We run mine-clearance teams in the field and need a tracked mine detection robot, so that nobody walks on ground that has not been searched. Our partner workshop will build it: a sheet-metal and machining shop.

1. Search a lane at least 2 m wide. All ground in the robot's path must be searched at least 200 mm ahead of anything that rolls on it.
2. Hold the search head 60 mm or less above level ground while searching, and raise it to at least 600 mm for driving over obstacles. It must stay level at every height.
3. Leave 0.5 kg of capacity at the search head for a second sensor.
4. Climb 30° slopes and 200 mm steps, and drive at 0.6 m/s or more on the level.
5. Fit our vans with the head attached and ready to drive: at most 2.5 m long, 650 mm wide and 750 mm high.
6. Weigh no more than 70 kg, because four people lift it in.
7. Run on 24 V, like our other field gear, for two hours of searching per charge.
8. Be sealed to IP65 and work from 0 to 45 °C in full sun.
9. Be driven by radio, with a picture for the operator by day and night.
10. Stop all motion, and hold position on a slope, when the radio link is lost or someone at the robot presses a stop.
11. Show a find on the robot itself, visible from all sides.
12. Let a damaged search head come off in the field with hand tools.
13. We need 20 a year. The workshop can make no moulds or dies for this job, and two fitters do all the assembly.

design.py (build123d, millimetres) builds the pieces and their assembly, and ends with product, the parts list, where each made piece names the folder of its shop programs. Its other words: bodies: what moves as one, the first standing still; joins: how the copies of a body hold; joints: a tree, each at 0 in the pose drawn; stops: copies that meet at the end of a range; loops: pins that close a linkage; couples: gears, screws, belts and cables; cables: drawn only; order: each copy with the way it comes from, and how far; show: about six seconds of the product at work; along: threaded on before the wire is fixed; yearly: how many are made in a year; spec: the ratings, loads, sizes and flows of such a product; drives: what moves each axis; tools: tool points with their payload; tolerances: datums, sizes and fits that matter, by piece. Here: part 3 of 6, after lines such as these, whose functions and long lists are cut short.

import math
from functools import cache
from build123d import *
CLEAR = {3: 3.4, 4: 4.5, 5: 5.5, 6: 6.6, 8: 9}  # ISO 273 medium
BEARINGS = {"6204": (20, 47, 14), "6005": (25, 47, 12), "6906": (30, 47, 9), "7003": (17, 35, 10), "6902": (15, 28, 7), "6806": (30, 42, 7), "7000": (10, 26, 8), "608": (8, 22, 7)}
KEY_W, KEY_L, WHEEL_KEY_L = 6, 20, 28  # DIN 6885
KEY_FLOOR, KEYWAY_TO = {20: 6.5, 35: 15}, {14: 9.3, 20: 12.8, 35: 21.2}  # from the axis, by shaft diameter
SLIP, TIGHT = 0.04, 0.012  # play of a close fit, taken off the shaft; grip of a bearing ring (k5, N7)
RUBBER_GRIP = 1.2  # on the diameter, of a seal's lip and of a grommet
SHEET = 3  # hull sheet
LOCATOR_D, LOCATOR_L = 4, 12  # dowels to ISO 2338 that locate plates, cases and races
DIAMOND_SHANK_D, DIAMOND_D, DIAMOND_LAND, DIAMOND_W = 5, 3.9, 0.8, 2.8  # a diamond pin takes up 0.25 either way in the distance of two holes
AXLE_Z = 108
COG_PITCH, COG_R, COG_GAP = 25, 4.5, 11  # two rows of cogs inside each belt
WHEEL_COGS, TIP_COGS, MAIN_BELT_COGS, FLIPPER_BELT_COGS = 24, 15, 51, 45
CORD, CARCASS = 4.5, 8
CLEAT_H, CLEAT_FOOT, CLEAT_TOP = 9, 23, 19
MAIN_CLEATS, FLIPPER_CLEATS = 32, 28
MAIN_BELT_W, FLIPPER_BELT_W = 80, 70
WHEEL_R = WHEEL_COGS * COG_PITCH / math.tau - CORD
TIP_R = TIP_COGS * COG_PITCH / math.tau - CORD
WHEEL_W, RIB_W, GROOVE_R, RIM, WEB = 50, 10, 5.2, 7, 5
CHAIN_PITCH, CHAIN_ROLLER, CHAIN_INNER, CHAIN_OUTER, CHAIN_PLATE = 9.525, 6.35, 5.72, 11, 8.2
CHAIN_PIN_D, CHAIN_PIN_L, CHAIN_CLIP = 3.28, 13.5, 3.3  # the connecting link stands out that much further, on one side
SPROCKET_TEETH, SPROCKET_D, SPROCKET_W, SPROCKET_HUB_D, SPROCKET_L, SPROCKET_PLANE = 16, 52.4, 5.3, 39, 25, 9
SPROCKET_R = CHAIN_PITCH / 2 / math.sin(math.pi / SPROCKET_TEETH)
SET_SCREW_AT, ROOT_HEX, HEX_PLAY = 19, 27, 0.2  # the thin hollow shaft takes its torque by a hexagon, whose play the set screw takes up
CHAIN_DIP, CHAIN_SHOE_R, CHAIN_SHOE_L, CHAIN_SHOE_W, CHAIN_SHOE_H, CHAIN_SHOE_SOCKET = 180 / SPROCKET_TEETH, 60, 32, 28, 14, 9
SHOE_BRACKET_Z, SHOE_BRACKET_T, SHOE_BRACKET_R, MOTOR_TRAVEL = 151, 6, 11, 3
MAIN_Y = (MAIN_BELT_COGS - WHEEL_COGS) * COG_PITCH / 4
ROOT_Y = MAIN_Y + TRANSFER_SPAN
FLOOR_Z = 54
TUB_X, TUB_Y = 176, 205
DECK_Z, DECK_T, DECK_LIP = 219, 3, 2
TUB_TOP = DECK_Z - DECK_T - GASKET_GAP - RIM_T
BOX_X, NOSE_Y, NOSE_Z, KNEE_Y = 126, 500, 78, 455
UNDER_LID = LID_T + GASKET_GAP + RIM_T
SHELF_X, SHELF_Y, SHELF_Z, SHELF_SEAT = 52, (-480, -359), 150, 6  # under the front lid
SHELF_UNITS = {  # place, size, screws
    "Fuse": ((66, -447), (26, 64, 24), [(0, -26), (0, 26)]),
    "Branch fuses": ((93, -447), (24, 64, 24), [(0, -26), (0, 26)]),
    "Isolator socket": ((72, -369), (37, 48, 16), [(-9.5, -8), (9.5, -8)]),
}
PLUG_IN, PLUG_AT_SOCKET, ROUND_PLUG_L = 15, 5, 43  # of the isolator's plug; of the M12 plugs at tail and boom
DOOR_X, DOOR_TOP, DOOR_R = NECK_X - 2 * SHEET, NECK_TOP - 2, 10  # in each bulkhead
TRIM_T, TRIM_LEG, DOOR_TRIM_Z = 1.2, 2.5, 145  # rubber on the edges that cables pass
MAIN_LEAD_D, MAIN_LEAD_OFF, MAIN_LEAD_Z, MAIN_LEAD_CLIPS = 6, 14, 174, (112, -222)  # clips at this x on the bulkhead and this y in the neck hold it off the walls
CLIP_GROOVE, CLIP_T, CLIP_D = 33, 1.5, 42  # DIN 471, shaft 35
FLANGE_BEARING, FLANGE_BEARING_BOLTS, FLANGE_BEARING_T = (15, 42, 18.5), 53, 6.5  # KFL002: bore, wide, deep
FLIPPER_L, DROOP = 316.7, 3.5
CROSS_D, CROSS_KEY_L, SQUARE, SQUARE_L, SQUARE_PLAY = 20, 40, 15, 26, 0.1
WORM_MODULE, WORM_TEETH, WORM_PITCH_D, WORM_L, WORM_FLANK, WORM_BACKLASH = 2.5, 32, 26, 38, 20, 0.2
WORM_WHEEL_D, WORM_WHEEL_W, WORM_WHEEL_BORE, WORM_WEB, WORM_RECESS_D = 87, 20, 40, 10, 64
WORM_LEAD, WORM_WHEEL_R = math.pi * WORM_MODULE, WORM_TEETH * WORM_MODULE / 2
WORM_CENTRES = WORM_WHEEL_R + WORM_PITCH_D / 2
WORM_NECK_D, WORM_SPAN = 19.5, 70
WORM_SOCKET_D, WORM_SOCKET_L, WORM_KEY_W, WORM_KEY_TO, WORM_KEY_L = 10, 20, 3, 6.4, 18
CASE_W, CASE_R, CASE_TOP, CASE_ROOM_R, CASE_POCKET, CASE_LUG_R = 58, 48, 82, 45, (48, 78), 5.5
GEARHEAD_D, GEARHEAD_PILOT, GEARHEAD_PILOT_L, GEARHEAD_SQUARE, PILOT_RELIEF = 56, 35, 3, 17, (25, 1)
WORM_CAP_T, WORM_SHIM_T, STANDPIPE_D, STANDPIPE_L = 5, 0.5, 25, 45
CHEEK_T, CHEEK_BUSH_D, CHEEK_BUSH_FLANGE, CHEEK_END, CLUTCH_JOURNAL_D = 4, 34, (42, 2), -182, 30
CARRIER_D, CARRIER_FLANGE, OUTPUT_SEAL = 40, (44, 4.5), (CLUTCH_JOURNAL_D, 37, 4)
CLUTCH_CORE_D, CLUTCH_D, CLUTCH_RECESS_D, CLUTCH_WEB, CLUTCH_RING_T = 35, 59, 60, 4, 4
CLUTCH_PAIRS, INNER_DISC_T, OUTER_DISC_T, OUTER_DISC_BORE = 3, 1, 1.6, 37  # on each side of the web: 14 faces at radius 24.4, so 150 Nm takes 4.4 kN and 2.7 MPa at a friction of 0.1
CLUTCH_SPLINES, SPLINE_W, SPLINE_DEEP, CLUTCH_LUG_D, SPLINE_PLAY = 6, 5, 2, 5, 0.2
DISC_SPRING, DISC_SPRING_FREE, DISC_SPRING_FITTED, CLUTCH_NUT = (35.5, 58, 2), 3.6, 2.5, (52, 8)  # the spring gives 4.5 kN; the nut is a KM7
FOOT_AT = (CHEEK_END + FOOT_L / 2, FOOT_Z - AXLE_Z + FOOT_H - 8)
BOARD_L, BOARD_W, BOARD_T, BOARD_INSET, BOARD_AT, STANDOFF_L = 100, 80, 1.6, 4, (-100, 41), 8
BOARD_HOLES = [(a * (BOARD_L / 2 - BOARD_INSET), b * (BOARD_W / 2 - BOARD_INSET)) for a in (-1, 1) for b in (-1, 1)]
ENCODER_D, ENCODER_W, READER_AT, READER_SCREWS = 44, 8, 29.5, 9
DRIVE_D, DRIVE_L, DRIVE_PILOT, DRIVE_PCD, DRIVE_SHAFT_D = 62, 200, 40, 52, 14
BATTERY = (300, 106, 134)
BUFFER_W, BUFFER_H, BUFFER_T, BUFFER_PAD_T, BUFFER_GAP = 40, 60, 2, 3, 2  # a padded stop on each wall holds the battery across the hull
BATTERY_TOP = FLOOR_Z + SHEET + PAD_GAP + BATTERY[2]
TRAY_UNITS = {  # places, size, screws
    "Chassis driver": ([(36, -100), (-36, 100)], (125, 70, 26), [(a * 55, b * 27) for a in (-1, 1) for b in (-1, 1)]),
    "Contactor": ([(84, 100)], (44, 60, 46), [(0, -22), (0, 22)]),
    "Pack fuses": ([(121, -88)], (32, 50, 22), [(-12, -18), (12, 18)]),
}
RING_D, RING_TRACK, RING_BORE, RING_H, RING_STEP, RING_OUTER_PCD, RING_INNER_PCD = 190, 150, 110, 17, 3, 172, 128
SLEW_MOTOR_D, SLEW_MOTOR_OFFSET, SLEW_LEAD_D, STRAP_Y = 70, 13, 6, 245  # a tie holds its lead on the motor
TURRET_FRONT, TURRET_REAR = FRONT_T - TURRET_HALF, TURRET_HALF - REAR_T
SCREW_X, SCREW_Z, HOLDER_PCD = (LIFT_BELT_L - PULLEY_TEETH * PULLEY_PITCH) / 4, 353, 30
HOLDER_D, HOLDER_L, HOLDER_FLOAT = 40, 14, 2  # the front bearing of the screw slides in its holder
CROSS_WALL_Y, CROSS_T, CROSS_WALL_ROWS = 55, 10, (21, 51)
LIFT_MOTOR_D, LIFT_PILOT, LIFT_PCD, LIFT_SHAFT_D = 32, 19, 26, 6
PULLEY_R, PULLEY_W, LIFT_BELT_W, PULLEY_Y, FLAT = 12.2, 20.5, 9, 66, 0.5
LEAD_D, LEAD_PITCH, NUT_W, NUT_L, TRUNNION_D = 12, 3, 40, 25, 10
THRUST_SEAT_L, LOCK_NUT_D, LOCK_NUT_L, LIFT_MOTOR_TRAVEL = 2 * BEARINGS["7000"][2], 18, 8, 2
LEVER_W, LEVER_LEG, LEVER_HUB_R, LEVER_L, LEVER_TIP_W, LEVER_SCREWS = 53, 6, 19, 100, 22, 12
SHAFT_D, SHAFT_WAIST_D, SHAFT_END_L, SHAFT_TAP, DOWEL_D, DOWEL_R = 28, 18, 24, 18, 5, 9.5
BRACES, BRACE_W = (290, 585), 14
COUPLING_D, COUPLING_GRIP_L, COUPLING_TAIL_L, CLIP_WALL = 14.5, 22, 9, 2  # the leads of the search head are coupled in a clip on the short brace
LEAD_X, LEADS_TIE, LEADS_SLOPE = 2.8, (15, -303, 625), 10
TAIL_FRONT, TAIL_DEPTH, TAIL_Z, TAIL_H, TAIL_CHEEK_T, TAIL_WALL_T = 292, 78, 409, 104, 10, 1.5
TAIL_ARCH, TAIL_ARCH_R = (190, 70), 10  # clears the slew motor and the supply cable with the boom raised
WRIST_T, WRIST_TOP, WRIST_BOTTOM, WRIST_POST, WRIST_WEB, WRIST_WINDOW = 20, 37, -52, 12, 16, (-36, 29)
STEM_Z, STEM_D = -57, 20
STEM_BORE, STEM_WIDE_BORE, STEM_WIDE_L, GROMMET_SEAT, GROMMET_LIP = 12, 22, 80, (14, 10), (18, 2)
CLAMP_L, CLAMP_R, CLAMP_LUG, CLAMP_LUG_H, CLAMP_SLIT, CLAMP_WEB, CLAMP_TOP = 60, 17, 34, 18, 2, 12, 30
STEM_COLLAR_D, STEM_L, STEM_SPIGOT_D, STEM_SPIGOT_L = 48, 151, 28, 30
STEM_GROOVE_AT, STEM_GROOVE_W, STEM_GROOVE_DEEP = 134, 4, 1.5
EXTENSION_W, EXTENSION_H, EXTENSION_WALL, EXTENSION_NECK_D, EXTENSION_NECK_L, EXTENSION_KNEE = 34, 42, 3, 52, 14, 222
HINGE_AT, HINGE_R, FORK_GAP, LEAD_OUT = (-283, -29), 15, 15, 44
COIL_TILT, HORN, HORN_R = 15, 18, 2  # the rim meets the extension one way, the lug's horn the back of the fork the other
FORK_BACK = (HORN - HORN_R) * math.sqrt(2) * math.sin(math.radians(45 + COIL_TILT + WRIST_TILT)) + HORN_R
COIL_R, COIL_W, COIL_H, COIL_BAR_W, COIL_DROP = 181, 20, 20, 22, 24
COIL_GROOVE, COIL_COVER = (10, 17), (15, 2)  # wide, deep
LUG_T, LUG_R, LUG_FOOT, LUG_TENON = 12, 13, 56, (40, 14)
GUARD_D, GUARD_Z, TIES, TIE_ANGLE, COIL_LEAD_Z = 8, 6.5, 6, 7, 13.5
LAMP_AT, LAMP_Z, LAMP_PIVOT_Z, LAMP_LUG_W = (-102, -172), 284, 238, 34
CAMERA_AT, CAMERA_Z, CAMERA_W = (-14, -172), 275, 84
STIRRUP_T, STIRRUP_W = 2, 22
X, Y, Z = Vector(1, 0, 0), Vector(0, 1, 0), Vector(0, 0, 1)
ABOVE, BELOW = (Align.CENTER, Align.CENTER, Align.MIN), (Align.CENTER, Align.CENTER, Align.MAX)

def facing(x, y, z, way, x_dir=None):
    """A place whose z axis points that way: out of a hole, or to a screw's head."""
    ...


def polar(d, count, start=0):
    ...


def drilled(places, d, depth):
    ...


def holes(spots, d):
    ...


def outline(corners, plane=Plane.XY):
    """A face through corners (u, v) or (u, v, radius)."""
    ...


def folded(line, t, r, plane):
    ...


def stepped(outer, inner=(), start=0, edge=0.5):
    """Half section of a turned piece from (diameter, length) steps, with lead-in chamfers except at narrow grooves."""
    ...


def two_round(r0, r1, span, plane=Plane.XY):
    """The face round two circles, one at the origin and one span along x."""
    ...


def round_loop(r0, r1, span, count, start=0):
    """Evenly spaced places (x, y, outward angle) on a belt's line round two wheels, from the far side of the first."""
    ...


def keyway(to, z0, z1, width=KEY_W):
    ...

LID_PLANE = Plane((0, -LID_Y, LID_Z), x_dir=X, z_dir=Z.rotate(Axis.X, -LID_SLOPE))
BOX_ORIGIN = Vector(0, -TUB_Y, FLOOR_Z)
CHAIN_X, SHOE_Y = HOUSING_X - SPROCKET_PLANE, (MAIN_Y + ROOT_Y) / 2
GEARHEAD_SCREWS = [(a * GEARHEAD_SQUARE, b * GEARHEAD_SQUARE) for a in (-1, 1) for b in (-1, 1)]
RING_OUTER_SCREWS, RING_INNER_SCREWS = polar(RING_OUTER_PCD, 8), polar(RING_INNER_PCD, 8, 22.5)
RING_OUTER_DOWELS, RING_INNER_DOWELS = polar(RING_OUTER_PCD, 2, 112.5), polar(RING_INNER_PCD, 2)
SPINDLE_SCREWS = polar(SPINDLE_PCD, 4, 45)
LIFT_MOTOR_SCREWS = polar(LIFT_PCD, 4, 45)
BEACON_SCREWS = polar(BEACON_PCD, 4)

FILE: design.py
def make_head_stem():
    r, collar, spigot, bore, cone = (STEM_D - SLIP) / 2, STEM_COLLAR_D / 2, STEM_SPIGOT_D / 2 - 0.1, STEM_BORE / 2, WRIST_T + CLAMP_L + 10
    end = STEM_L + STEM_SPIGOT_L
    with BuildPart() as stem:
        revolve(outline([(bore, 0), (r - 0.5, 0), (r, 0.5), (r, cone), (collar - 6, cone + 10), (collar - 6, cone + 18), (collar - 3, cone + 20), (collar - 3, cone + 30), (collar, cone + 32),
                         *[(collar - cut, STEM_GROOVE_AT + z) for cut, z in ((0, 0), (STEM_GROOVE_DEEP, 0), (STEM_GROOVE_DEEP, STEM_GROOVE_W), (0, STEM_GROOVE_W))],
                         (collar, STEM_L), (spigot, STEM_L), (spigot, end - 0.5), (spigot - 0.5, end), (STEM_WIDE_BORE / 2, end), (STEM_WIDE_BORE / 2, end - STEM_WIDE_L), (bore, end - STEM_WIDE_L)], Plane.XZ), Axis.Z)
        drilled([facing(0, 0, 0, -Z)], *GROMMET_SEAT)
    return stem.part


def make_extension():
    """Hollow; the origin is on the stem's axis at its collar."""
    half, wall, (hinge_y, hinge_z) = EXTENSION_H / 2, EXTENSION_WALL, HINGE_AT
    with BuildPart() as arm:
        with BuildSketch(Plane.YZ):
            add(outline([(-EXTENSION_NECK_L, half), (-EXTENSION_KNEE, half, 4), (hinge_y - 8.5, hinge_z + 12.3), (hinge_y + 6, hinge_z - 13.7), (-EXTENSION_KNEE - 2, -half, 6), (-EXTENSION_NECK_L, -half)]))
            with Locations(HINGE_AT):
                Circle(HINGE_R + 0.2)
        extrude(amount=EXTENSION_W / 2, both=True)
        with Locations(facing(0, 0, 0, -Y)):
            Cylinder(EXTENSION_NECK_D / 2, EXTENSION_NECK_L, align=ABOVE)
        with BuildSketch(Plane.XZ.offset(STEM_SPIGOT_L + 4)):
            RectangleRounded(EXTENSION_W - 2 * wall, EXTENSION_H - 2 * wall, 3)
        extrude(amount=EXTENSION_KNEE - STEM_SPIGOT_L - 4, mode=Mode.SUBTRACT)
        drilled([facing(0, 0, 0, Y)], STEM_SPIGOT_D, STEM_SPIGOT_L + 4)
        drilled([facing(0, -LEAD_OUT, -half, -Z)], 14, wall + 1)
        extrude(outline([(hinge_y + y, hinge_z + z) for y, z in ((-20, 40), (FORK_BACK, 40), (FORK_BACK, -20), (-20, -20))], Plane.YZ), FORK_GAP / 2, both=True, mode=Mode.SUBTRACT)
        drilled([facing(EXTENSION_W / 2, *HINGE_AT, X)], 8.3, EXTENSION_W)
    return arm.part


COIL_MID = COIL_R - COIL_W / 2


def band(width, plane=Plane.XY):
    with BuildSketch(plane) as ring:
        Circle(COIL_MID + width / 2)
        Circle(COIL_MID - width / 2, mode=Mode.SUBTRACT)
    return ring.sketch


def make_coil_ring():
    with BuildPart() as ring:
        with BuildSketch() as face:
            add(band(COIL_W))
            Rectangle(COIL_BAR_W, 2 * COIL_MID)
            fillet([v for v in face.vertices() if abs(abs(v.X) - COIL_BAR_W / 2) < 0.01], 8)
        extrude(amount=COIL_H)
        extrude(band(COIL_GROOVE[0]), COIL_GROOVE[1], mode=Mode.SUBTRACT)
        extrude(band(COIL_COVER[0]), COIL_COVER[1], mode=Mode.SUBTRACT)
        with BuildSketch():  # mortise for the lug
            RectangleRounded(LUG_T + 0.2, LUG_TENON[0] + 9, 4.2)
        extrude(amount=COIL_H, mode=Mode.SUBTRACT)
        drilled([facing(0, COIL_R, COIL_LEAD_Z, Y)], 5.5, (COIL_W - COIL_GROOVE[0]) / 2 + 1)
    return ring.part


def make_coil_cover():
    with BuildPart() as cover:
        extrude(band(COIL_COVER[0] - 0.4), COIL_COVER[1])
    return cover.part


def make_coil_lug():
    foot, (tenon, deep) = LUG_FOOT / 2, LUG_TENON
    base = [(tenon / 2, -COIL_DROP - deep, 1), (tenon / 2, -COIL_DROP), (foot, -COIL_DROP), (foot, 2 - COIL_DROP)]
    top = [(HORN, -8, 6), (HORN, HORN, HORN_R), (5 - LUG_R, LUG_R, 12)]
    with BuildPart() as lug:
        extrude(outline(base + top + [(-c[0], *c[1:]) for c in base[::-1]], Plane.YZ), LUG_T / 2, both=True)
        drilled([facing(LUG_T / 2, 0, 0, X)], 8.3, LUG_T)
    return lug.part


def stirrup(width, pivot, over):
    half = width / 2 + STIRRUP_T
    with BuildPart() as bracket:
        extrude(folded([(-half, pivot + over), (-half, 0), (half, 0), (half, pivot + over)], STIRRUP_T, STIRRUP_T, Plane.XZ), STIRRUP_W / 2, both=True)
        fillet(bracket.edges().filter_by(Axis.X).group_by(Axis.Z)[-1], 8)
        drilled([facing(half, 0, pivot, X)], CLEAR[5], 2 * half)
        drilled([(0, 0, STIRRUP_T)], CLEAR[6], STIRRUP_T)
    return bracket.part


def make_lamp_stirrup():
    return stirrup(LAMP_LUG_W, LAMP_PIVOT_Z - DECK_Z, 9)


def make_camera_stirrup():
    return stirrup(CAMERA_W, CAMERA_Z - DECK_Z, 30)


# ================================================================ bought parts
CAP_HEADS = {3: (5.5, 2.5), 4: (7, 3), 5: (8.5, 4), 6: (10, 5), 8: (13, 6)}  # head, key
BUTTON_HEADS = {3: (5.7, 1.65, 2), 4: (7.6, 2.2, 2.5), 5: (9.5, 2.75, 3), 6: (10.5, 3.3, 4), 8: (14, 4.4, 5)}  # head, height, key
HEX_HEADS = {4: (7, 2.8), 6: (10, 4)}  # flats, height


def socket_screw(d, length, head, key):
    top, tip = head[-1][1], min(0.12 * d, 0.6)
    with BuildPart() as screw:
        revolve(outline([(0, -length), (d / 2 - tip, -length), (d / 2, tip - length), *head, (0, top)], Plane.XZ), Axis.Z)
        with BuildSketch(Plane.XY.offset(top)):
            RegularPolygon(key / 2, 6, major_radius=False)
        extrude(amount=-min(0.55 * d if top > 0.6 * d else 0.38 * d, length / 2), mode=Mode.SUBTRACT)
    return screw.part


def make_cap_screw(d, length):
    head, key = CAP_HEADS[d]
    return socket_screw(d, length, [(d / 2, 0), (head / 2, 0), (head / 2, 0.9 * d), (0.45 * head, d)], key)


def make_button_screw(d, length):
    head, high, key = BUTTON_HEADS[d]
    return socket_screw(d, length, [(d / 2, 0), (head / 2, 0), (head / 2, 0.15 * high), (0.45 * head, 0.4 * high), (0.62 * key + 0.1, high)], key)


def make_countersunk_screw(d, length):
    return socket_screw(d, length, [(d / 2, -0.62 * d), (1.12 * d, 0)], BUTTON_HEADS[d][2])


def make_set_screw(d, length):
    return socket_screw(d, length, [(d / 2, 0)], d / 2)


def make_hex_screw(d, length):
    flats, high = HEX_HEADS[d]
    with BuildPart() as screw:
        with BuildSketch():
            RegularPolygon(flats / 2, 6, major_radius=False)
        extrude(amount=high)
        Cylinder(d / 2, length, align=BELOW)
    return screw.part


def make_carriage_bolt():
    """DIN 603 M8 x 100."""
    with BuildPart() as bolt:
        revolve(outline([(0, -100), (3.4, -100), (4, -99.4), (4, 0), (10, 0), (10, 0.6), (5, 3.9, 6), (0, 3.9)], Plane.XZ), Axis.Z)
        Box(8, 8, 4.4, align=BELOW)
    return bolt.part


def make_nut(d, flats, high):
    with BuildPart() as nut:
        with BuildSketch():
            RegularPolygon(flats / 2, 6, major_radius=False)
            Circle(d / 2, mode=Mode.SUBTRACT)
        extrude(amount=high)
    return nut.part


def make_round(outer, inner=(), start=0, edge=0.3):
    """Rings, bushes, pins and plugs."""
    with BuildPart() as part:
        revolve(stepped(outer, inner, start, edge), Axis.Z)
    return part.part


def make_ring(bore, outside, width):
    return make_round([(outside, width)], [(bore, width)], edge=0.2)


def make_inner_ring(bearing):
    bore, outside, width = BEARINGS[bearing]
    return make_ring(bore, bore + 0.32 * (outside - bore), width)


def make_outer_ring(bearing):
    bore, outside, width = BEARINGS[bearing]
    return make_ring(bore + 0.32 * (outside - bore) + 0.1, outside, width)


def make_circlip():
    with BuildPart() as clip:
        with BuildSketch():
            with Locations((-1, 0)):
                Circle(CLIP_D / 2 - 1)
            with Locations((CLIP_GROOVE / 2 + 2.5, 0)):
                RectangleRounded(6, 14, 2)
            Circle(CLIP_GROOVE / 2, mode=Mode.SUBTRACT)
            Rectangle(CLIP_D, 3, align=(Align.MIN, Align.CENTER), mode=Mode.SUBTRACT)
        extrude(amount=CLIP_T)
    return clip.part


def make_key(high, length):
    with BuildPart() as key:
        with BuildSketch(Plane.YZ):
            SlotOverall(length, KEY_W, rotation=90)
        extrude(amount=high)
    return key.part


def make_o_ring(bore, cord):
    with BuildPart() as ring:
        Torus((bore + cord) / 2, cord / 2)
    return ring.part


def track_belt(far_r, span, width, cogs, cleats, phase):
    line = (WHEEL_R + CORD, far_r + CORD, span)
    back = CARCASS - CORD
    cleat = outline([(back - 1.5, -CLEAT_FOOT / 2), (back + CLEAT_H, -CLEAT_TOP / 2), (back + CLEAT_H, CLEAT_TOP / 2), (back - 1.5, CLEAT_FOOT / 2)])
    with BuildPart() as belt:
        with BuildSketch():
            add(two_round(WHEEL_R + CARCASS, far_r + CARCASS, span))
            with Locations(*[Pos(x, y) * Rot(0, 0, a) for x, y, a in round_loop(*line, cleats, 20)]):
                add(cleat)
            add(two_round(WHEEL_R, far_r, span), mode=Mode.SUBTRACT)
        extrude(amount=width / 2, both=True)
        spots = [Pos(x, y) * Rot(0, 0, a) * Pos(-CORD, 0, s * (WHEEL_W + COG_GAP) / 4) for x, y, a in round_loop(*line, cogs, phase) for s in (-1, 1)]
        with Locations(*spots):
            Cylinder(COG_R, (WHEEL_W - COG_GAP) / 2)
    return belt.part


FLIPPER_COG_PHASE = math.radians(DROOP) * (WHEEL_R + CORD)


def make_main_belt():
    return track_belt(WHEEL_R, 2 * MAIN_Y, MAIN_BELT_W, MAIN_BELT_COGS, MAIN_CLEATS, 0)


def make_flipper_belt():
    return track_belt(TIP_R, FLIPPER_L, FLIPPER_BELT_W, FLIPPER_BELT_COGS, FLIPPER_CLEATS, FLIPPER_COG_PHASE)


def chain_line(span, dip, out):
    """The face within the chain's line, grown by out. The run at +y is pressed in by dip degrees at its middle."""
    r, a = SPROCKET_R + out, math.radians(dip)
    x, y = r * math.sin(a), r * math.cos(a)
    with BuildSketch() as face:
        with BuildLine():
            ThreePointArc((x, y), (-r, 0), (0, -r))
            Line((0, -r), (span, -r))
            ThreePointArc((span, -r), (span + r, 0), (span - x, y))
            if dip:
                FilletPolyline((span - x, y), (span / 2, y - (span / 2 - x) * math.tan(a)), (x, y), radius=CHAIN_SHOE_R + CHAIN_PLATE / 2 - out)
            else:
                Line((span, y), (0, y))
        make_face()
    return face.sketch


def make_chain(span, dip=0):
    runs, a = round(span / CHAIN_PITCH), math.radians(dip)
    upper = [(k * CHAIN_PITCH * math.cos(a), SPROCKET_R - k * CHAIN_PITCH * math.sin(a)) for k in range(1, runs // 2)]
    half = polar(2 * SPROCKET_R, SPROCKET_TEETH, 90)[: SPROCKET_TEETH // 2] + [(k * span / runs, -SPROCKET_R) for k in range(runs // 2)] + upper
    plates = chain_line(span, dip, CHAIN_PLATE / 2) - chain_line(span, dip, -CHAIN_PLATE / 2)
    with BuildPart() as chain:
        for z in (-CHAIN_OUTER / 2, CHAIN_INNER / 2):
            extrude(Pos(0, 0, z) * plates, (CHAIN_OUTER - CHAIN_INNER) / 2, Z)
        with Locations(*half, *[(span - x, y) for x, y in half], (span / 2, -SPROCKET_R), (span / 2, chain_middle(dip, span))):
            Cylinder(CHAIN_ROLLER / 2, CHAIN_INNER)
            Cylinder(CHAIN_PIN_D / 2, CHAIN_PIN_L)
        with BuildSketch(Plane.XY.offset(CHAIN_OUTER / 2)):  # the connecting link's pins and clip, as one
            with Locations((span / 2 + span / runs / 2, -SPROCKET_R)):
                SlotCenterToCenter(span / runs, CHAIN_ROLLER)
        extrude(amount=(CHAIN_PIN_L - CHAIN_OUTER) / 2 + CHAIN_CLIP)
    return chain.part


def chain_middle(dip, span):
    """Height of the upper run's middle above the sprockets' centres."""
    a, bend = math.radians(dip), CHAIN_SHOE_R + CHAIN_PLATE / 2
    return (SPROCKET_R + bend) / math.cos(a) - bend - span / 2 * math.tan(a)


def make_flange_bearing():
    """Its housing; the ball seat lets the insert tilt."""
    _, wide, deep = FLANGE_BEARING
    with BuildPart() as case:
        for s in (-1, 1):
            extrude(two_round(wide / 2, 7, FLANGE_BEARING_BOLTS / 2, Plane((0, 0, 0), x_dir=s * X, z_dir=Z)), FLANGE_BEARING_T, Z)
        Cylinder(wide / 2 - 2, deep - 5.5, align=ABOVE)
        drilled([(0, 0, deep)], 22.1, deep)
        drilled([(s * FLANGE_BEARING_BOLTS / 2, 0, FLANGE_BEARING_T) for s in (-1, 1)], 7, FLANGE_BEARING_T)
    return case.part


def make_flange_insert():
    bore, _, deep = FLANGE_BEARING
    with BuildPart() as insert:
        revolve(stepped([(22, deep - 2)], [(bore, deep - 2)], 2, 0.3), Axis.Z)
        drilled([facing(11, 0, deep - 2.6, X)], 4, 11)
    return insert.part


def make_worm():
    tip, root, flank = WORM_PITCH_D / 2 + WORM_MODULE, WORM_PITCH_D / 2 - 1.2 * WORM_MODULE, math.tan(math.radians(WORM_FLANK))
    journal, _, width = BEARINGS["7003"]
    ends, end, turns = [(WORM_NECK_D, (WORM_SPAN - WORM_L) / 2), (journal + TIGHT, width)], WORM_SPAN / 2 + width, math.ceil(WORM_L / 2 / WORM_LEAD + 0.5)
    groove = [(r, s * (WORM_LEAD / 4 + (r - WORM_PITCH_D / 2) * flank)) for r, s in ((root, -1), (tip + 0.5, -1), (tip + 0.5, 1), (root, 1))]
    with BuildPart() as turn:
        sweep(outline(groove, Plane.XZ), Edge.make_helix(WORM_LEAD, WORM_LEAD, root), is_frenet=True)
    with BuildPart() as worm:
        revolve(stepped([*ends[::-1], (2 * tip, WORM_L), *ends], [(0, 2 * end - WORM_SOCKET_L), (WORM_SOCKET_D, WORM_SOCKET_L)], -end), Axis.Z)
        for k in range(-turns, turns):
            add(Pos(0, 0, k * WORM_LEAD) * turn.part, mode=Mode.SUBTRACT)
        keyway(WORM_KEY_TO, end - WORM_KEY_L, end, WORM_KEY_W)
    return worm.part


def worm_gap(z):
    """The gap between two teeth at height z, which the worm's section there rolls out as a rack."""
    pitch, tip = WORM_PITCH_D / 2, WORM_PITCH_D / 2 + WORM_MODULE
    rack = lambda s, side: side * (WORM_LEAD / 4 + WORM_BACKLASH / 2 - (math.hypot(s, z) - pitch) * math.tan(math.radians(WORM_FLANK))) - WORM_LEAD * math.atan2(z, s) / math.tau

    def contact(s, side):
        """Radius and angle on the wheel for the rack's point at s from the worm's axis."""
        x = (s - pitch) * 0.02 / (rack(s - 0.01, side) - rack(s + 0.01, side))
        return math.hypot(x, WORM_CENTRES - s), math.atan2(x, WORM_CENTRES - s) - (x - rack(s, side)) / WORM_WHEEL_R

    deep, shallow, root = math.sqrt(tip**2 - z**2), pitch - 1.3 * WORM_MODULE, WORM_CENTRES - math.sqrt((tip + 0.2 * WORM_MODULE) ** 2 - z**2)
    flanks = [[contact(s, side) for s in (shallow, (deep + shallow) / 2, deep)] for side in (-1, 1)]
    left, right = ([(r * math.sin(a), r * math.cos(a)) for r, a in [*flank, (root, flank[-1][1])]] for flank in flanks)
    with BuildSketch(Plane.XY.offset(z)) as gap:
        with BuildLine():
            ThreePointArc(*left[:3])
            Polyline(*left[2:], right[3], right[2])
            ThreePointArc(*right[2::-1])
            Line(right[0], left[0])
        make_face()
    return gap.sketch


@cache
def worm_teeth():
    """A toothed disc. Its throat wraps round the worm, so that the teeth touch along lines."""
    half = WORM_WHEEL_W / 2
    sections = [worm_gap(k * (half + 0.2) / 3) for k in range(-3, 4)]
    with BuildPart() as gap:
        loft(sections)
    with BuildPart() as wheel:
        with BuildSketch(Plane.XZ):
            Rectangle(WORM_WHEEL_D / 2, WORM_WHEEL_W, align=(Align.MIN, Align.CENTER))
            holes([(WORM_CENTRES, 0)], WORM_PITCH_D - 2 * WORM_MODULE)
        revolve(axis=Axis.Z)
        with PolarLocations(0, WORM_TEETH, 180 / WORM_TEETH):
            add(gap.part, mode=Mode.SUBTRACT)
    return wheel.part


def wheel_hollow(bore, recess, web):
    """Half section of a worm wheel's bore and both its recesses."""
    side = [(0, WORM_WHEEL_W), (recess / 2, WORM_WHEEL_W), (recess / 2, web / 2), (bore / 2 + 0.5, web / 2), (bore / 2, web / 2 - 0.5)]
    return outline(side + [(r, -z) for r, z in side[::-1]], Plane.XZ)


CLUTCH_LUGS = polar(CLUTCH_RECESS_D, CLUTCH_SPLINES)


def make_worm_wheel():
    """Its recesses are the baskets of the clutch; half-round slots take the lugs of the outer discs."""
    blank = worm_teeth()
    with BuildPart() as wheel:
        add(blank)
        revolve(wheel_hollow(CLUTCH_CORE_D + SLIP, CLUTCH_RECESS_D, CLUTCH_WEB), Axis.Z, mode=Mode.SUBTRACT)
        drilled([facing(x, y, s * WORM_WHEEL_W / 2, s * Z) for x, y in CLUTCH_LUGS for s in (-1, 1)], CLUTCH_LUG_D, (WORM_WHEEL_W - CLUTCH_WEB) / 2)
    return wheel.part


def make_slew_wheel():
    blank = worm_teeth()
    with BuildPart() as wheel:
        add(blank)
        revolve(wheel_hollow(WORM_WHEEL_BORE, WORM_RECESS_D, WORM_WEB), Axis.Z, mode=Mode.SUBTRACT)
        drilled([(x, y, WORM_WEB / 2) for x, y in SPINDLE_SCREWS], CLEAR[5], WORM_WEB)
    return wheel.part


def sprocket_blank(bore, boss, land):
    """The land at z = 0 bears on the bearing's inner ring."""
    plane = SPROCKET_PLANE - SPROCKET_W / 2
    with BuildPart() as sprocket:
        revolve(stepped([(SPROCKET_HUB_D, SPROCKET_L - plane - SPROCKET_W), (SPROCKET_D, SPROCKET_W), (boss, plane - 1), (land, 1)], [(bore, SPROCKET_L)], -SPROCKET_L), Axis.Z)
        drilled(polar(2 * SPROCKET_R, SPROCKET_TEETH), CHAIN_ROLLER + 0.1, SPROCKET_L)
        drilled([facing(-SPROCKET_HUB_D / 2, 0, -SET_SCREW_AT, -X)], 5, SPROCKET_HUB_D / 2)
    return sprocket.part


def make_sprocket(bore, key_w=KEY_W):
    """The set screw lies opposite the key."""
    blank = sprocket_blank(bore, bore + 12, bore + 8.5)
    with BuildPart() as sprocket:
        add(blank)
        keyway(KEYWAY_TO[bore], -SPROCKET_L, 0, key_w)
    return sprocket.part


def make_root_sprocket():
    blank = sprocket_blank(ROOT_HEX - 1, SPROCKET_HUB_D, 35)
    with BuildPart() as sprocket:
        add(blank)
        with BuildSketch():
            RegularPolygon(ROOT_HEX / 2, 6, major_radius=False, rotation=30)
        extrude(amount=-SPROCKET_L, mode=Mode.SUBTRACT)
    return sprocket.part


def gearmotor(body, pilot, shaft_d, screws, thread, pilot_l=3):
    """The case lies behind its mounting face at z = 0."""
    length = sum(l for _, l in body)
    with BuildPart() as case:
        revolve(stepped([*body[::-1], (pilot, pilot_l)], [(0, length - 10), (shaft_d + 0.06, 10 + pilot_l)], -length), Axis.Z)
        drilled(screws, thread, 12)
    return case.part


def output_shaft(d, length, key=None):
    with BuildPart() as shaft:
        revolve(stepped([(d, length + 10)], start=-10), Axis.Z)
        if key:
            width, to, z0, z1 = key
            with Locations((0, 0, z0)):
                Box(to, width, z1 - z0, align=(Align.MIN, Align.CENTER, Align.MIN))
    return shaft.part


def make_drive_motor():
    return gearmotor([(DRIVE_D, 70), (DRIVE_D - 10, 4), (DRIVE_D - 4, 96), (DRIVE_D - 8, DRIVE_L - 170)], DRIVE_PILOT - 0.05, DRIVE_SHAFT_D, polar(DRIVE_PCD, 4, 45), 5)


def worm_gearmotor(body):
    """Its pilot is relieved, and stops the outer ring of the worm's bearing."""
    blank = gearmotor(body, GEARHEAD_PILOT - 0.05, WORM_SOCKET_D, GEARHEAD_SCREWS, 4, GEARHEAD_PILOT_L)
    with BuildPart() as case:
        add(blank)
        drilled([(0, 0, GEARHEAD_PILOT_L)], *PILOT_RELIEF)
    return case.part


def make_flipper_motor():
    return worm_gearmotor([(GEARHEAD_D, 62), (46, 4), (54, 76), (48, 33)])


def make_slew_motor():
    gearhead = worm_gearmotor([(GEARHEAD_D, 94)])
    with BuildPart() as case:
        add(gearhead)
        with Locations((0, -SLEW_MOTOR_OFFSET, 0)):  # the first stage sets the motor off its output
            add(make_round([(56, 6), (SLEW_MOTOR_D, 42), (64, 5), (SLEW_MOTOR_D, 112)], start=-247, edge=2))
    return case.part


def make_motor_tie():
    loop = lambda t: two_round(SLEW_MOTOR_D / 2 + t, SLEW_LEAD_D / 2 + t, (SLEW_MOTOR_D + SLEW_LEAD_D) / 2)
    with BuildPart() as tie:
        extrude(loop(1.3), 2.2, both=True)
        extrude(loop(0), 2.2, both=True, mode=Mode.SUBTRACT)
    return tie.part


LIFT_MOTOR_L = CROSS_WALL_Y - TURRET_FRONT - HOLDER_L


def make_lift_motor():
    return gearmotor([(LIFT_MOTOR_D, 40), (26, 3), (LIFT_MOTOR_D - 2, LIFT_MOTOR_L - 43.5), (BEARINGS["608"][1] - 0.05, 5.5)], LIFT_PILOT - 0.05, LIFT_SHAFT_D, LIFT_MOTOR_SCREWS, 3)


def with_flat(shaft, d, end):
    """A flat under the pulley's set screw."""
    with BuildPart() as part:
        add(shaft)
        with Locations((0, d / 2 - FLAT, end)):
            Box(d, d, PULLEY_W, align=(Align.CENTER, Align.MIN, Align.MAX), mode=Mode.SUBTRACT)
    return part.part


PULLEY_END = PULLEY_Y + PULLEY_W - CROSS_WALL_Y


def make_lift_motor_shaft():
    return with_flat(output_shaft(LIFT_SHAFT_D, PULLEY_END), LIFT_SHAFT_D, PULLEY_END)


def make_lead_screw():
    """A lock nut draws the matched bearings against its collar."""
    (bore, _, width), journal = BEARINGS["608"], (BEARINGS["7000"][0], THRUST_SEAT_L + LOCK_NUT_L + 1)
    screw = make_round([(bore, width + 1), (11, 3), (LEAD_D, LIFT_MOTOR_L - THRUST_SEAT_L - 7), (14, 4), journal, (bore, PULLEY_END - LOCK_NUT_L - 1)], start=-width - 1)
    return with_flat(screw, bore, LIFT_MOTOR_L + PULLEY_END)


def slotted_nut(steps, bore):
    """For a hook spanner."""
    outside, length = steps[-1][0], sum(l for _, l in steps)
    with BuildPart() as nut:
        revolve(stepped(steps, [(bore, length)], edge=0.3), Axis.Z)
        with PolarLocations(outside / 2, 4):
            Box(3, outside / 10 + 1, length, align=ABOVE, mode=Mode.SUBTRACT)
    return nut.part


def make_lock_nut():
    return slotted_nut([(14.5, 1), (LOCK_NUT_D, LOCK_NUT_L - 1)], BEARINGS["7000"][0])


def make_lead_nut():
    with BuildPart() as nut:
        Box(NUT_W, 22, NUT_L)
        Cylinder(TRUNNION_D / 2, LEVER_W, rotation=(0, 90, 0))
        Cylinder(LEAD_D / 2 + 0.03, NUT_L, mode=Mode.SUBTRACT)
    return nut.part


def make_pulley(bore):
    flange = (28, 1.5)
    with BuildPart() as pulley:
        revolve(stepped([(18, PULLEY_W - LIFT_BELT_W - 5), flange, (2 * PULLEY_R, LIFT_BELT_W + 2), flange], [(bore, PULLEY_W)], edge=0.2), Axis.Z)
        drilled([facing(9, 0, 3.5, X)], 4, 9)
    return pulley.part


def make_lift_belt():
    with BuildPart() as belt:
        with BuildSketch():
            SlotCenterToCenter(2 * SCREW_X, 2 * PULLEY_R + 3.4)
            SlotCenterToCenter(2 * SCREW_X, 2 * PULLEY_R, mode=Mode.SUBTRACT)
        extrude(amount=LIFT_BELT_W / 2, both=True)
    return belt.part


CLUTCH_END, PACK_END = CASE_W / 2 - CHEEK_BUSH_FLANGE[1] - 0.15, CLUTCH_WEB / 2 + CLUTCH_PAIRS * (INNER_DISC_T + OUTER_DISC_T)
CHEEK_FACE, ENCODER_AT = CASE_W / 2 + CHEEK_T, CARRIER_FLANGE[1] + 1.5


def splines(play=0, z=0):
    """The hub's grooves; less their play, the teeth that run in them."""
    with BuildSketch(Plane.XY.offset(z)) as teeth:
        with PolarLocations(CLUTCH_CORE_D / 2, CLUTCH_SPLINES, 180 / CLUTCH_SPLINES):
            Rectangle(2 * SPLINE_DEEP - play, SPLINE_W - play)
    return teeth.sketch


def make_clutch_hub():
    """Its ends are journals that run in the cheeks' bushes and seals; the long one carries the encoder's ring."""
    journal, ends = CLUTCH_JOURNAL_D - SLIP, (-CHEEK_FACE - ENCODER_AT - ENCODER_W, CHEEK_FACE + ENCODER_AT)
    steps = [(journal, -ends[0] - CLUTCH_END), (36, CLUTCH_END - PACK_END - CLUTCH_RING_T), (CLUTCH_D, CLUTCH_RING_T), (CLUTCH_CORE_D, PACK_END + CLUTCH_END), (journal, ends[1] - CLUTCH_END)]
    with BuildPart() as hub:
        revolve(stepped(steps, [(CROSS_D, ends[1] - ends[0])], ends[0]), Axis.Z)
        extrude(splines(z=-PACK_END), PACK_END + CLUTCH_END, mode=Mode.SUBTRACT)
        keyway(KEYWAY_TO[CROSS_D], *ends)
    return hub.part


def splined_disc(t):
    teeth = splines(SPLINE_PLAY)
    with BuildPart() as disc:
        with BuildSketch():
            Circle(CLUTCH_D / 2)
            holes([(0, 0)], CLUTCH_CORE_D + SPLINE_PLAY)
            add(teeth)
        extrude(amount=t)
    return disc.part


def make_inner_disc():
    return splined_disc(INNER_DISC_T)


def make_pressure_ring():
    return splined_disc(CLUTCH_RING_T)


def make_outer_disc():
    with BuildPart() as disc:
        with BuildSketch():
            Circle((CLUTCH_RECESS_D - 2 * SPLINE_PLAY) / 2)
            with Locations(*CLUTCH_LUGS):
                Circle((CLUTCH_LUG_D - SPLINE_PLAY) / 2)
            holes([(0, 0)], OUTER_DISC_BORE)
        extrude(amount=OUTER_DISC_T)
    return disc.part


def make_disc_spring():
    """As it sits, pressed between ring and nut."""
    bore, outside, t = DISC_SPRING
    with BuildPart() as spring:
        revolve(outline([(outside / 2, 0), (outside / 2, t), (bore / 2, DISC_SPRING_FITTED), (bore / 2, DISC_SPRING_FITTED - t)], Plane.XZ), Axis.Z)
    return spring.part


def make_clutch_nut():
    return slotted_nut([CLUTCH_NUT], CLUTCH_CORE_D)


def make_breather():
    with BuildPart() as vent:
        revolve(stepped([(6, 5), (9, 7)], [(2, 10), (0, 2)], -5, 0.4), Axis.Z)
        add(make_nut(6, 10, 3))
        drilled([facing(5, 0, 4.2, X)], 1.2, 10)
    return vent.part


def make_cheek_bush():
    (flange_d, flange_t), length = CHEEK_BUSH_FLANGE, CHEEK_T + CHEEK_BUSH_FLANGE[1]
    return make_round([(flange_d, flange_t), (CHEEK_BUSH_D + 0.05, CHEEK_T)], [(CLUTCH_JOURNAL_D + 0.02, length)], -length)


def make_reader():
    with BuildPart() as reader:
        Box(13, 26, 14, align=ABOVE)
        drilled([(0, s * READER_SCREWS, 14) for s in (-1, 1)], CLEAR[3], 14)
    return reader.part


def make_ring_outer():
    high = RING_H - RING_STEP - 1
    with BuildPart() as ring:
        revolve(stepped([(RING_D, high)], [(RING_TRACK + 0.1, high)]), Axis.Z)
        with Locations(*[(x, y, high) for x, y in RING_OUTER_SCREWS]):
            CounterBoreHole(CLEAR[5] / 2, 5, 5)
        for spot, d in zip(RING_OUTER_DOWELS, (LOCATOR_D, DIAMOND_SHANK_D)):
            drilled([facing(*spot, 0, -Z)], d, LOCATOR_L / 2 + 1)
    return ring.part


def make_ring_inner():
    high = RING_H - RING_STEP
    with BuildPart() as ring:
        revolve(stepped([(RING_TRACK, high)], [(RING_BORE, high)], -high), Axis.Z)
        drilled(RING_INNER_SCREWS, 5, high)
        for spot, d in zip(RING_INNER_DOWELS, (LOCATOR_D, DIAMOND_SHANK_D)):
            drilled([spot], d, LOCATOR_L / 2 + 1)
    return ring.part


def make_tray_unit(name):
    _, (length, width, high), screws = TRAY_UNITS[name]
    with BuildPart() as unit:
        Box(length, width, high, align=ABOVE)
        fillet(unit.edges().filter_by(Axis.Z), 3)
        if "driver" in name:  # fins and the terminal strip
            with Locations(*[(k * length / 10, -6, high) for k in range(-4, 5)]):
                Box(length / 20, width - 24, 8, align=BELOW, mode=Mode.SUBTRACT)
        drilled([facing(x, y, 0, -Z) for x, y in screws], 4, 8)
    return unit.part


def make_shelf_unit(name):
    _, (length, width, high), screws = SHELF_UNITS[name]
    with BuildPart() as unit:
        Box(length, width, high, align=ABOVE)
        fillet(unit.edges().filter_by(Axis.Z), 3)
        drilled([(x, y, high) for x, y in screws], CLEAR[4], high)
        drilled([(x, y, high) for x, y in screws], 8.5, high - SHELF_SEAT)
        if name == "Isolator socket":
            with Locations((0, width / 2, high / 2)):
                Box(length - 5, PLUG_IN, high - 5, align=(Align.CENTER, Align.MAX, Align.CENTER), mode=Mode.SUBTRACT)
    return unit.part


def make_isolator_plug():
    """The origin lies in the socket's mouth."""
    _, (length, width, high), _ = SHELF_UNITS["Isolator socket"]
    with BuildPart() as plug:
        Box(length, width - PLUG_IN, high, align=(Align.CENTER, Align.MIN, Align.CENTER))
        Box(length - 5, PLUG_IN, high - 5, align=(Align.CENTER, Align.MAX, Align.CENTER))
    return plug.part

def make_round_socket(thread, length):
    """M12 to IEC 61076-2-101, for a panel; its plug's nut screws onto the collar."""
    return make_round([(thread, length), (thread + 4, 3), (12, 10)], start=-length, edge=0.5)


def make_cable_socket():
    """The same collar on a cable's end."""
    return make_round([(11.5, COUPLING_TAIL_L), (COUPLING_D, COUPLING_GRIP_L), (15, 3), (12, 10)], start=-COUPLING_TAIL_L - COUPLING_GRIP_L, edge=0.5)


def make_round_plug():
    return make_round([(15, 13), (12, 2), (14.5, 19), (11.5, 9)], [(12, 8), (0, 35)], edge=0.8)


def make_battery():
    with BuildPart() as battery:
        Box(*BATTERY, align=ABOVE)
        fillet(battery.edges(), 4)
    return battery.part


def cheek_unit(fins):
    """A flanged case that shares the control board's holes."""
    with BuildPart() as unit:
        Box(BOARD_L, BOARD_W, 3, align=ABOVE)
        Box(BOARD_L - 18, BOARD_W, 22, align=ABOVE)
        drilled([(x, y, 3) for x, y in BOARD_HOLES], CLEAR[3], 3)
        for k in range(fins):
            with Locations((8 * k - 4 * (fins - 1), BOARD_W / 4, 22)):
                Box(4, BOARD_W / 2, 8, align=BELOW, mode=Mode.SUBTRACT)
    return unit.part


def make_radio():
    return cheek_unit(0)


def make_arm_driver():
    return cheek_unit(9)


def make_standoff(length, stud):
    with BuildPart() as standoff:
        with BuildSketch():
            RegularPolygon(2.5, 6, major_radius=False)
        extrude(amount=length)
        Cylinder(1.5, stud, align=BELOW)
        drilled([(0, 0, length)], 3, length - 1.5)
    return standoff.part


def make_gland():
    with BuildPart() as gland:
        revolve(outline([(5.5, -8), (8, -8), (8, 0), (7.6, 0), (7.6, 5.5), (10.6, 5.5), (10.6, 19), (7.6, 25), (5.5, 25)], Plane.XZ), Axis.Z)
        add(make_nut(11, 19, 3.5))
    return gland.part


def make_hull_vent():
    """The membrane between its bore and the ports in its cap lets air pass, and keeps water and dust out."""
    with BuildPart() as vent:
        revolve(stepped([(12, 10), (16, 7)], [(7, 13), (0, 4)], -10, 0.4), Axis.Z)
        add(make_nut(12, 17, 3))
        drilled([facing(8, 0, 4.5, X)], 2, 16)
    return vent.part


def make_lamp():
    """The origin is its pivot; it shines along -y, under a short visor."""
    rise = LAMP_Z - LAMP_PIVOT_Z
    with BuildPart() as shell:
        revolve(outline([(0, -30), (22, -30, 6), (32, -8, 20), (33, 22), (35, 22, 0.8), (35, 33), (32, 43), (31, 43), (33.5, 33), (31, 33), (31, 29), (0, 29)], Plane.XZ), Axis.Z)
        for z in (-10, -3, 4, 11):  # cooling ribs
            revolve(outline([(28.5, z), (36, z), (36, z + 3), (28.5, z + 3)], Plane.XZ), Axis.Z, mode=Mode.SUBTRACT)
    with BuildPart() as lamp:
        add(facing(0, 0, rise, -Y) * shell.part)
        extrude(outline([(-33, rise - 36), (-33, rise), (-44, rise + 26), (-44, rise - 36)], Plane.YZ), 36, both=True, mode=Mode.SUBTRACT)
        with Locations((0, 0, -7)):
            Box(LAMP_LUG_W, 16, 32, align=ABOVE)
        drilled([facing(LAMP_LUG_W / 2, 0, 0, X)], CLEAR[5], LAMP_LUG_W)
    return lamp.part


def make_lamp_glass():
    """A lens lies before each of its seven LEDs."""
    with BuildPart() as glass:
        Cylinder(31, 2, align=ABOVE)
        with Locations(*[(x, y, 2) for x, y in [(0, 0), *polar(38, 6)]]):
            Cone(8.5, 4, 1.5, align=ABOVE)
    return glass.part


def make_camera_glass():
    with BuildPart() as glass:
        revolve(outline([(0, 0), (25, 0), (25, 2), (11, 2), (11, 3.5), (9, 3.5), (8, 2), (0, 2)], Plane.XZ), Axis.Z)
    return glass.part


def make_camera():
    with BuildPart() as shell:
        revolve(outline([(0, -36), (38, -36, 8), (41, -20), (41, 16, 4), (34, 22), (34, 40, 2), (25, 40), (25, 36), (0, 36)], Plane.XZ), Axis.Z)
    with BuildPart() as camera:
        add(facing(0, 0, 0, -Y) * shell.part)
        Cylinder(9, CAMERA_W, rotation=(0, 90, 0))
        drilled([facing(s * CAMERA_W / 2, 0, 0, s * X) for s in (-1, 1)], 5, 12)
    return camera.part


def make_beacon():
    ribs = [p for k in range(6) for p in ((44.2 - 0.6 * k, 12 + 9 * k), (43.2 - 0.6 * k, 18 + 9 * k))]
    with BuildPart() as beacon:
        revolve(outline([(0, 0), (53, 0), (53, 4, 1), (44, 4), *ribs, (38.5, 84, 9), (0, 85)], Plane.XZ), Axis.Z)
        drilled([(x, y, 4) for x, y in BEACON_SCREWS], CLEAR[4], 4)
    return beacon.part


def make_isolator():
    with BuildPart() as switch:
        revolve(outline([(0, -32), (19, -32), (19, 0), (11, 0), (11, 16), (7, 18), (7, 32), (11, 36, 3), (11, 51, 6), (0, 51)], Plane.XZ), Axis.Z)
    return switch.part


def make_winding():
    with BuildPart() as winding:
        extrude(band(COIL_GROOVE[0] - 0.4), COIL_GROOVE[1] - COIL_COVER[1])
    return winding.part


def make_tie():
    """It lies round the ring and its guard, in the plane y = 0."""
    guard = COIL_R + GUARD_D
    loop = lambda t: [(COIL_R - COIL_W - t, -t, t), (COIL_R + 1 + t / 2, -t, 1 + t), (guard + t, GUARD_Z - 3 - t / 3, GUARD_D / 2 + t), (guard + t, GUARD_Z + 2 + t / 3, GUARD_D / 2 + t), (COIL_R + 1 + t / 2, COIL_H + t, 1 + t), (COIL_R - COIL_W - t, COIL_H + t, t)]
    with BuildPart() as tie:
        extrude(outline(loop(1.3), Plane.XZ), 2.2, both=True)
        extrude(outline(loop(0), Plane.XZ), 2.2, both=True, mode=Mode.SUBTRACT)
    return tie.part


def open_clip(d, off, width):
    """An adhesive foot, a stem and an open ring, whose middle stands that far off the face."""
    with BuildPart() as clip:
        with BuildSketch(Plane.XZ):
            Rectangle(d + 8, 1.5, align=ABOVE[1:])
            Rectangle(d / 2, off, align=ABOVE[1:])
            with Locations((0, off)):
                Circle(d / 2 + CLIP_WALL - 0.5)
                Circle(d / 2, mode=Mode.SUBTRACT)
                Rectangle(0.8 * d, d, align=ABOVE[1:], mode=Mode.SUBTRACT)
        extrude(amount=width / 2, both=True)
    return clip.part


def make_cable_clip():
    return open_clip(COUPLING_D, COUPLING_D / 2 + CLIP_WALL, BRACE_W - 2)


def make_lead_clip():
    return open_clip(MAIN_LEAD_D + 0.4, MAIN_LEAD_OFF, 8)


HEAD_LEADS = {"receive": (5, -LEAD_X), "transmit": (4.5, LEAD_X)}  # diameter, place across


def make_lead_grommet():
    """It seals the stem and grips both leads."""
    d, deep = GROMMET_SEAT
    with BuildPart() as grommet:
        revolve(stepped([(d + RUBBER_GRIP, deep - 1), GROMMET_LIP], start=1 - deep), Axis.Z)
        for lead, x in HEAD_LEADS.values():
            drilled([(x, 0, GROMMET_LIP[1])], lead, deep + GROMMET_LIP[1])
    return grommet.part


def make_lead_tie():
    """It is drawn into the jackets of both leads."""
    with BuildPart() as tie:
        with BuildSketch():
            SlotCenterToCenter(2 * LEAD_X, 7)
            with Locations((0, 4.5)):
                Rectangle(5, 4)
            SlotCenterToCenter(2 * LEAD_X, 4.2, mode=Mode.SUBTRACT)
        extrude(amount=2.2, both=True)
    return tie.part


def edge_trim(half, low, high, r, t):
    """A U section on the edge of an arch in sheet of that thickness."""
    arch = lambda grow, off=0: outline([(half + grow, low), (half + grow, high + grow, r + grow), (-half - grow, high + grow, r + grow), (-half - grow, low)], Plane.XZ.offset(off))
    rubber, sheet = arch(TRIM_LEG, -TRIM_T) - arch(-TRIM_T, -TRIM_T), arch(TRIM_LEG) - arch(0)
    with BuildPart() as trim:
        extrude(rubber, t + 2 * TRIM_T, -Y)
        extrude(sheet, t, -Y, mode=Mode.SUBTRACT)
    return trim.part


def make_door_trim():
    return edge_trim(DOOR_X, DOOR_TRIM_Z, DOOR_TOP, DOOR_R, SHEET)


def make_tail_trim():
    return edge_trim(TAIL_ARCH[0] / 2, 2, TAIL_ARCH[1], TAIL_ARCH_R, TAIL_WALL_T)


def make_thumb_screw():
    with BuildPart() as screw:
        revolve(stepped([(8, 44), (24, 6), (14, 2)], start=-44), Axis.Z)
        drilled([(x, y, 6) for x, y in polar(26, 12)], 4, 6)
    return screw.part


def make_gearhead_shaft():
    return output_shaft(WORM_SOCKET_D, 22, (WORM_KEY_W, 6.2, 7, 20))


def make_dowel(d, length):
    return make_round([(d, length)], edge=d / 10)


def make_diamond_pin():
    """Its shank is pressed into a blind hole, and kept there by the plate; its smaller head bears on two lands, at +x and -x."""
    half, flank = LOCATOR_L / 2, [(LOCATOR_D / 2, -DIAMOND_LAND / 2), (LOCATOR_D / 2, DIAMOND_LAND / 2), (0, DIAMOND_W / 2)]
    with BuildPart() as pin:
        revolve(stepped([(DIAMOND_SHANK_D + TIGHT, half), (DIAMOND_D, half)], edge=0.4), Axis.Z)
        with BuildSketch(Plane.XY.offset(half)):
            Circle(LOCATOR_D)
            Polygon(*flank, *[(-x, -y) for x, y in flank], align=None, mode=Mode.SUBTRACT)
        extrude(amount=half, mode=Mode.SUBTRACT)
    return pin.part


def make_v_ring():
    """It is stretched onto the shaft; its lip, at z = 0, wipes the turret's side."""
    r = 0.97 * SHAFT_D / 2
    with BuildPart() as ring:
        revolve(outline([(r, 6), (r, 2), (r + 3, -0.3), (r + 4, -0.3), (r + 1.6, 2.4), (r + 4, 2.4), (r + 4, 6)], Plane.XZ), Axis.Z)
    return ring.part


def make_lip_seal(bore, outside, width):
    """Its lip is moulded under size, and the shaft stretches it."""
    return make_round([(outside, width)], [(outside - 4, width - 2), (bore - RUBBER_GRIP, 2)])


# ================================================================ where each copy lies, on which body, and when it goes in
PLACES, BODIES, JOINS, SCREWS = {}, {"hull": []}, [], set()
JOINTS, COUPLES, DRIVES = [], [], []
ENDS, SIDES = {-1: "front", 1: "rear"}, {1: "left", -1: "right"}


def numbers(v):
    return [round(c, 5) + 0.0 for c in v]


def z_of(place):
    return Plane(place).z_dir


def fit(piece, place, body="hull", *joins):
    """Adds a copy; each join is (other copy, kind)."""
    PLACES.setdefault(piece, []).append(place)
    name = f"{piece}-{len(PLACES[piece])}"
    BODIES.setdefault(body, []).append(name)
    JOINS.extend([name, other, kind] for other, kind in joins)
    return name


def put(copies, way=None, travel=60, **words):
    step = {"put": [copies] if isinstance(copies, str) else copies, **words}
    return [step if way is None else {**step, "from": numbers(way), "travel": travel}]


def aside(name, steps, way=None, travel=60, **words):
    return [{"group": name, "steps": steps}, *put("@" + name, way, travel, **words)]


def screws(piece, places, body="hull", travel=45, then=()):
    """Those that point the same way go in together; then is the way out of a tight room."""
    SCREWS.add(piece)
    ways = {}
    for place in places:
        ways.setdefault(tuple(numbers(z_of(place))), []).append(fit(piece, place, body))
    if then:
        return [step for way, copies in ways.items() for step in put(copies, path=[numbers(move) for move in (Vector(way) * travel, *then)])]
    return [step for way, copies in ways.items() for step in put(copies, way, travel)]


def washed(washer, thickness, screw, places, body="hull"):
    """Parallel screws with a washer under each head."""
    steps = put([fit(washer, place, body) for place in places], z_of(places[0]), 30)
    return steps + screws(screw, [place * at(thickness) for place in places], body)


def bearing(size, place, outer_body, inner_body, seat, shaft, inner_join="press"):
    """Without a seat, its outer ring floats."""
    return [fit(f"Bearing {size} outer", place, outer_body, *[(seat, "press")] * bool(seat)), fit(f"Bearing {size} inner", place, inner_body, (shaft, inner_join))]


def hinge(name, on, moves, place, **words):
    JOINTS.append({"name": name, "type": "hinge", "on": on, "moves": moves, "at": numbers(place.position), "axis": numbers(z_of(place)), **words})


def axle(side, y, spin=0):
    """On the centre plane; z points out to that side, x to the keyway."""
    return facing(0, y, AXLE_Z, side * X, Z) * Rot(0, 0, spin)


def at(x):
    return Pos(0, 0, x)


def build_hull():
    """A welded tub between the main tracks, with a narrower box at each end; every outside seam is welded all along, and dressed before coating."""
    tub = fit("Hull tub", at(FLOOR_Z))
    rim = fit("Deck rim", at(TUB_TOP), "hull", (tub, "weld"))
    steps = put(tub)
    for end in ENDS:
        turn = Rot(0, 0, 90 + 90 * end)
        bulkhead = fit("Bulkhead", turn * Pos(0, SHEET - TUB_Y, FLOOR_Z + SHEET), "hull", (tub, "weld"), (rim, "weld"))
        floor = fit("Box floor", turn * Pos(BOX_ORIGIN), "hull", (tub, "weld"))
        walls = [fit(f"Box side {side}", turn * Pos(BOX_ORIGIN), "hull", (floor, "weld"), (bulkhead, "weld")) for side in SIDES.values()]
        top = fit("Box rim", turn * LID_PLANE.location * at(-UNDER_LID), "hull", *[(other, "weld") for other in (floor, *walls, bulkhead, rim)])
        beam = fit("Torque beam", Pos(0, end * (ROOT_Y + FOOT_AT[0]), FLOOR_Z + SHEET), "hull", (floor, "weld"), *[(wall, "weld") for wall in walls])
        steps += put(bulkhead, Z, 170) + put(floor, end * Y) + put(beam, Z, 180)
        for side, wall in zip((-end, end), walls):
            boss = fit("Pivot boss", axle(side, end * ROOT_Y) * at(BOX_X), "hull", (wall, "weld"))
            bracket = fit("Shoe bracket", facing(side * CHAIN_X, end * SHOE_Y, SHOE_BRACKET_Z + SHOE_BRACKET_T / 2, -side * end * Z, side * X), "hull", (wall, "weld"))
            steps += put(wall, Z, 180) + put(boss, side * X) + put(bracket, Z, 80)
        if end < 0:
            steps += put(fit("Fuse shelf", at(SHELF_Z), "hull", (walls[0], "weld")), Z, 80)
        steps += put(top, Z)
    return steps + put([fit("Battery stop", battery_end(side), "hull", (tub, "weld")) for side in SIDES], Z, 180) + put(rim, Z)


def battery_end(side):
    return facing(side * (BATTERY[0] / 2 + BUFFER_GAP), 0, BATTERY_TOP - BATTERY[2] / 2, side * X, Y)


def dowels(places, body, *pieces, length=LOCATOR_L, d=LOCATOR_D):
    """Each is driven in along its place's z axis, and ends flush with the place."""
    return put([fit(f"Dowel {d}x{length}", place * at(-length), body, *[(piece, "press") for piece in pieces]) for place in places], z_of(places[0]), 40)


def diamond_pin(pair, body, piece):
    """It is pressed into the piece beforehand, at the second place of a pair whose first takes a round dowel. Its lands lie across the line between them."""
    first, second = pair
    place = facing(*second.position, z_of(second), z_of(second).cross(first.position - second.position))
    return put(fit("Diamond pin", place * at(-LOCATOR_L), body, (piece, "press")), z_of(second), 40)


def worm_set(frame, name, motor, case, filler):
    """The frame's z is the wheel's axis. The worm is screwed through the wheel's throat along x, at y = WORM_CENTRES; its motor lies at -x."""
    body, along = f"{name} worm", Plane(frame).x_dir
    face, end = (frame * facing(s * CASE_R, WORM_CENTRES, 0, X, -Y) for s in (-1, 1))
    worm = fit("Worm", frame * facing(0, WORM_CENTRES, 0, -X, -Y), body)
    unit = [fit(motor, face), fit(f"{motor} shaft", face, body)]
    hinge(body, "hull", body, face)
    steps = put(worm, along, 110, lead=round(WORM_LEAD, 4), at=numbers(face.position))
    for s in (-1, 1):
        steps += put(bearing("7003", frame * facing(s * WORM_SPAN / 2, WORM_CENTRES, 0, s * X), "hull", body, case, worm), s * along)
    steps += put(fit("Worm shim", end * at(-GEARHEAD_PILOT_L)), along) + put(fit("Worm cap", end), along) + put(unit, -along)
    steps += screws("Cap screw M4x110", [end * Pos(*p, WORM_CAP_T) for p in GEARHEAD_SCREWS], travel=120)
    return steps + filler(frame * facing(0, CASE_TOP, 0, Y)), worm, unit


def build_clutch(frame, shaft_frame, hub, wheel, body):
    """Splined steel discs and lined discs with lugs lie in turn on both sides of the wheel's web; a disc spring presses them all against the hub's flange."""
    out, pack = z_of(frame), [("Inner disc", shaft_frame, INNER_DISC_T), ("Outer disc", frame, OUTER_DISC_T)] * CLUTCH_PAIRS
    steps, z = put(hub), -PACK_END
    for piece, place, t in [*pack[::-1], (wheel, None, CLUTCH_WEB), *pack, ("Pressure ring", shaft_frame, CLUTCH_RING_T), ("Disc spring", frame, DISC_SPRING_FITTED), ("Clutch nut", frame, 0)]:
        steps += put(fit(piece, place * at(z), body) if place else piece, out)
        z += t
    return steps
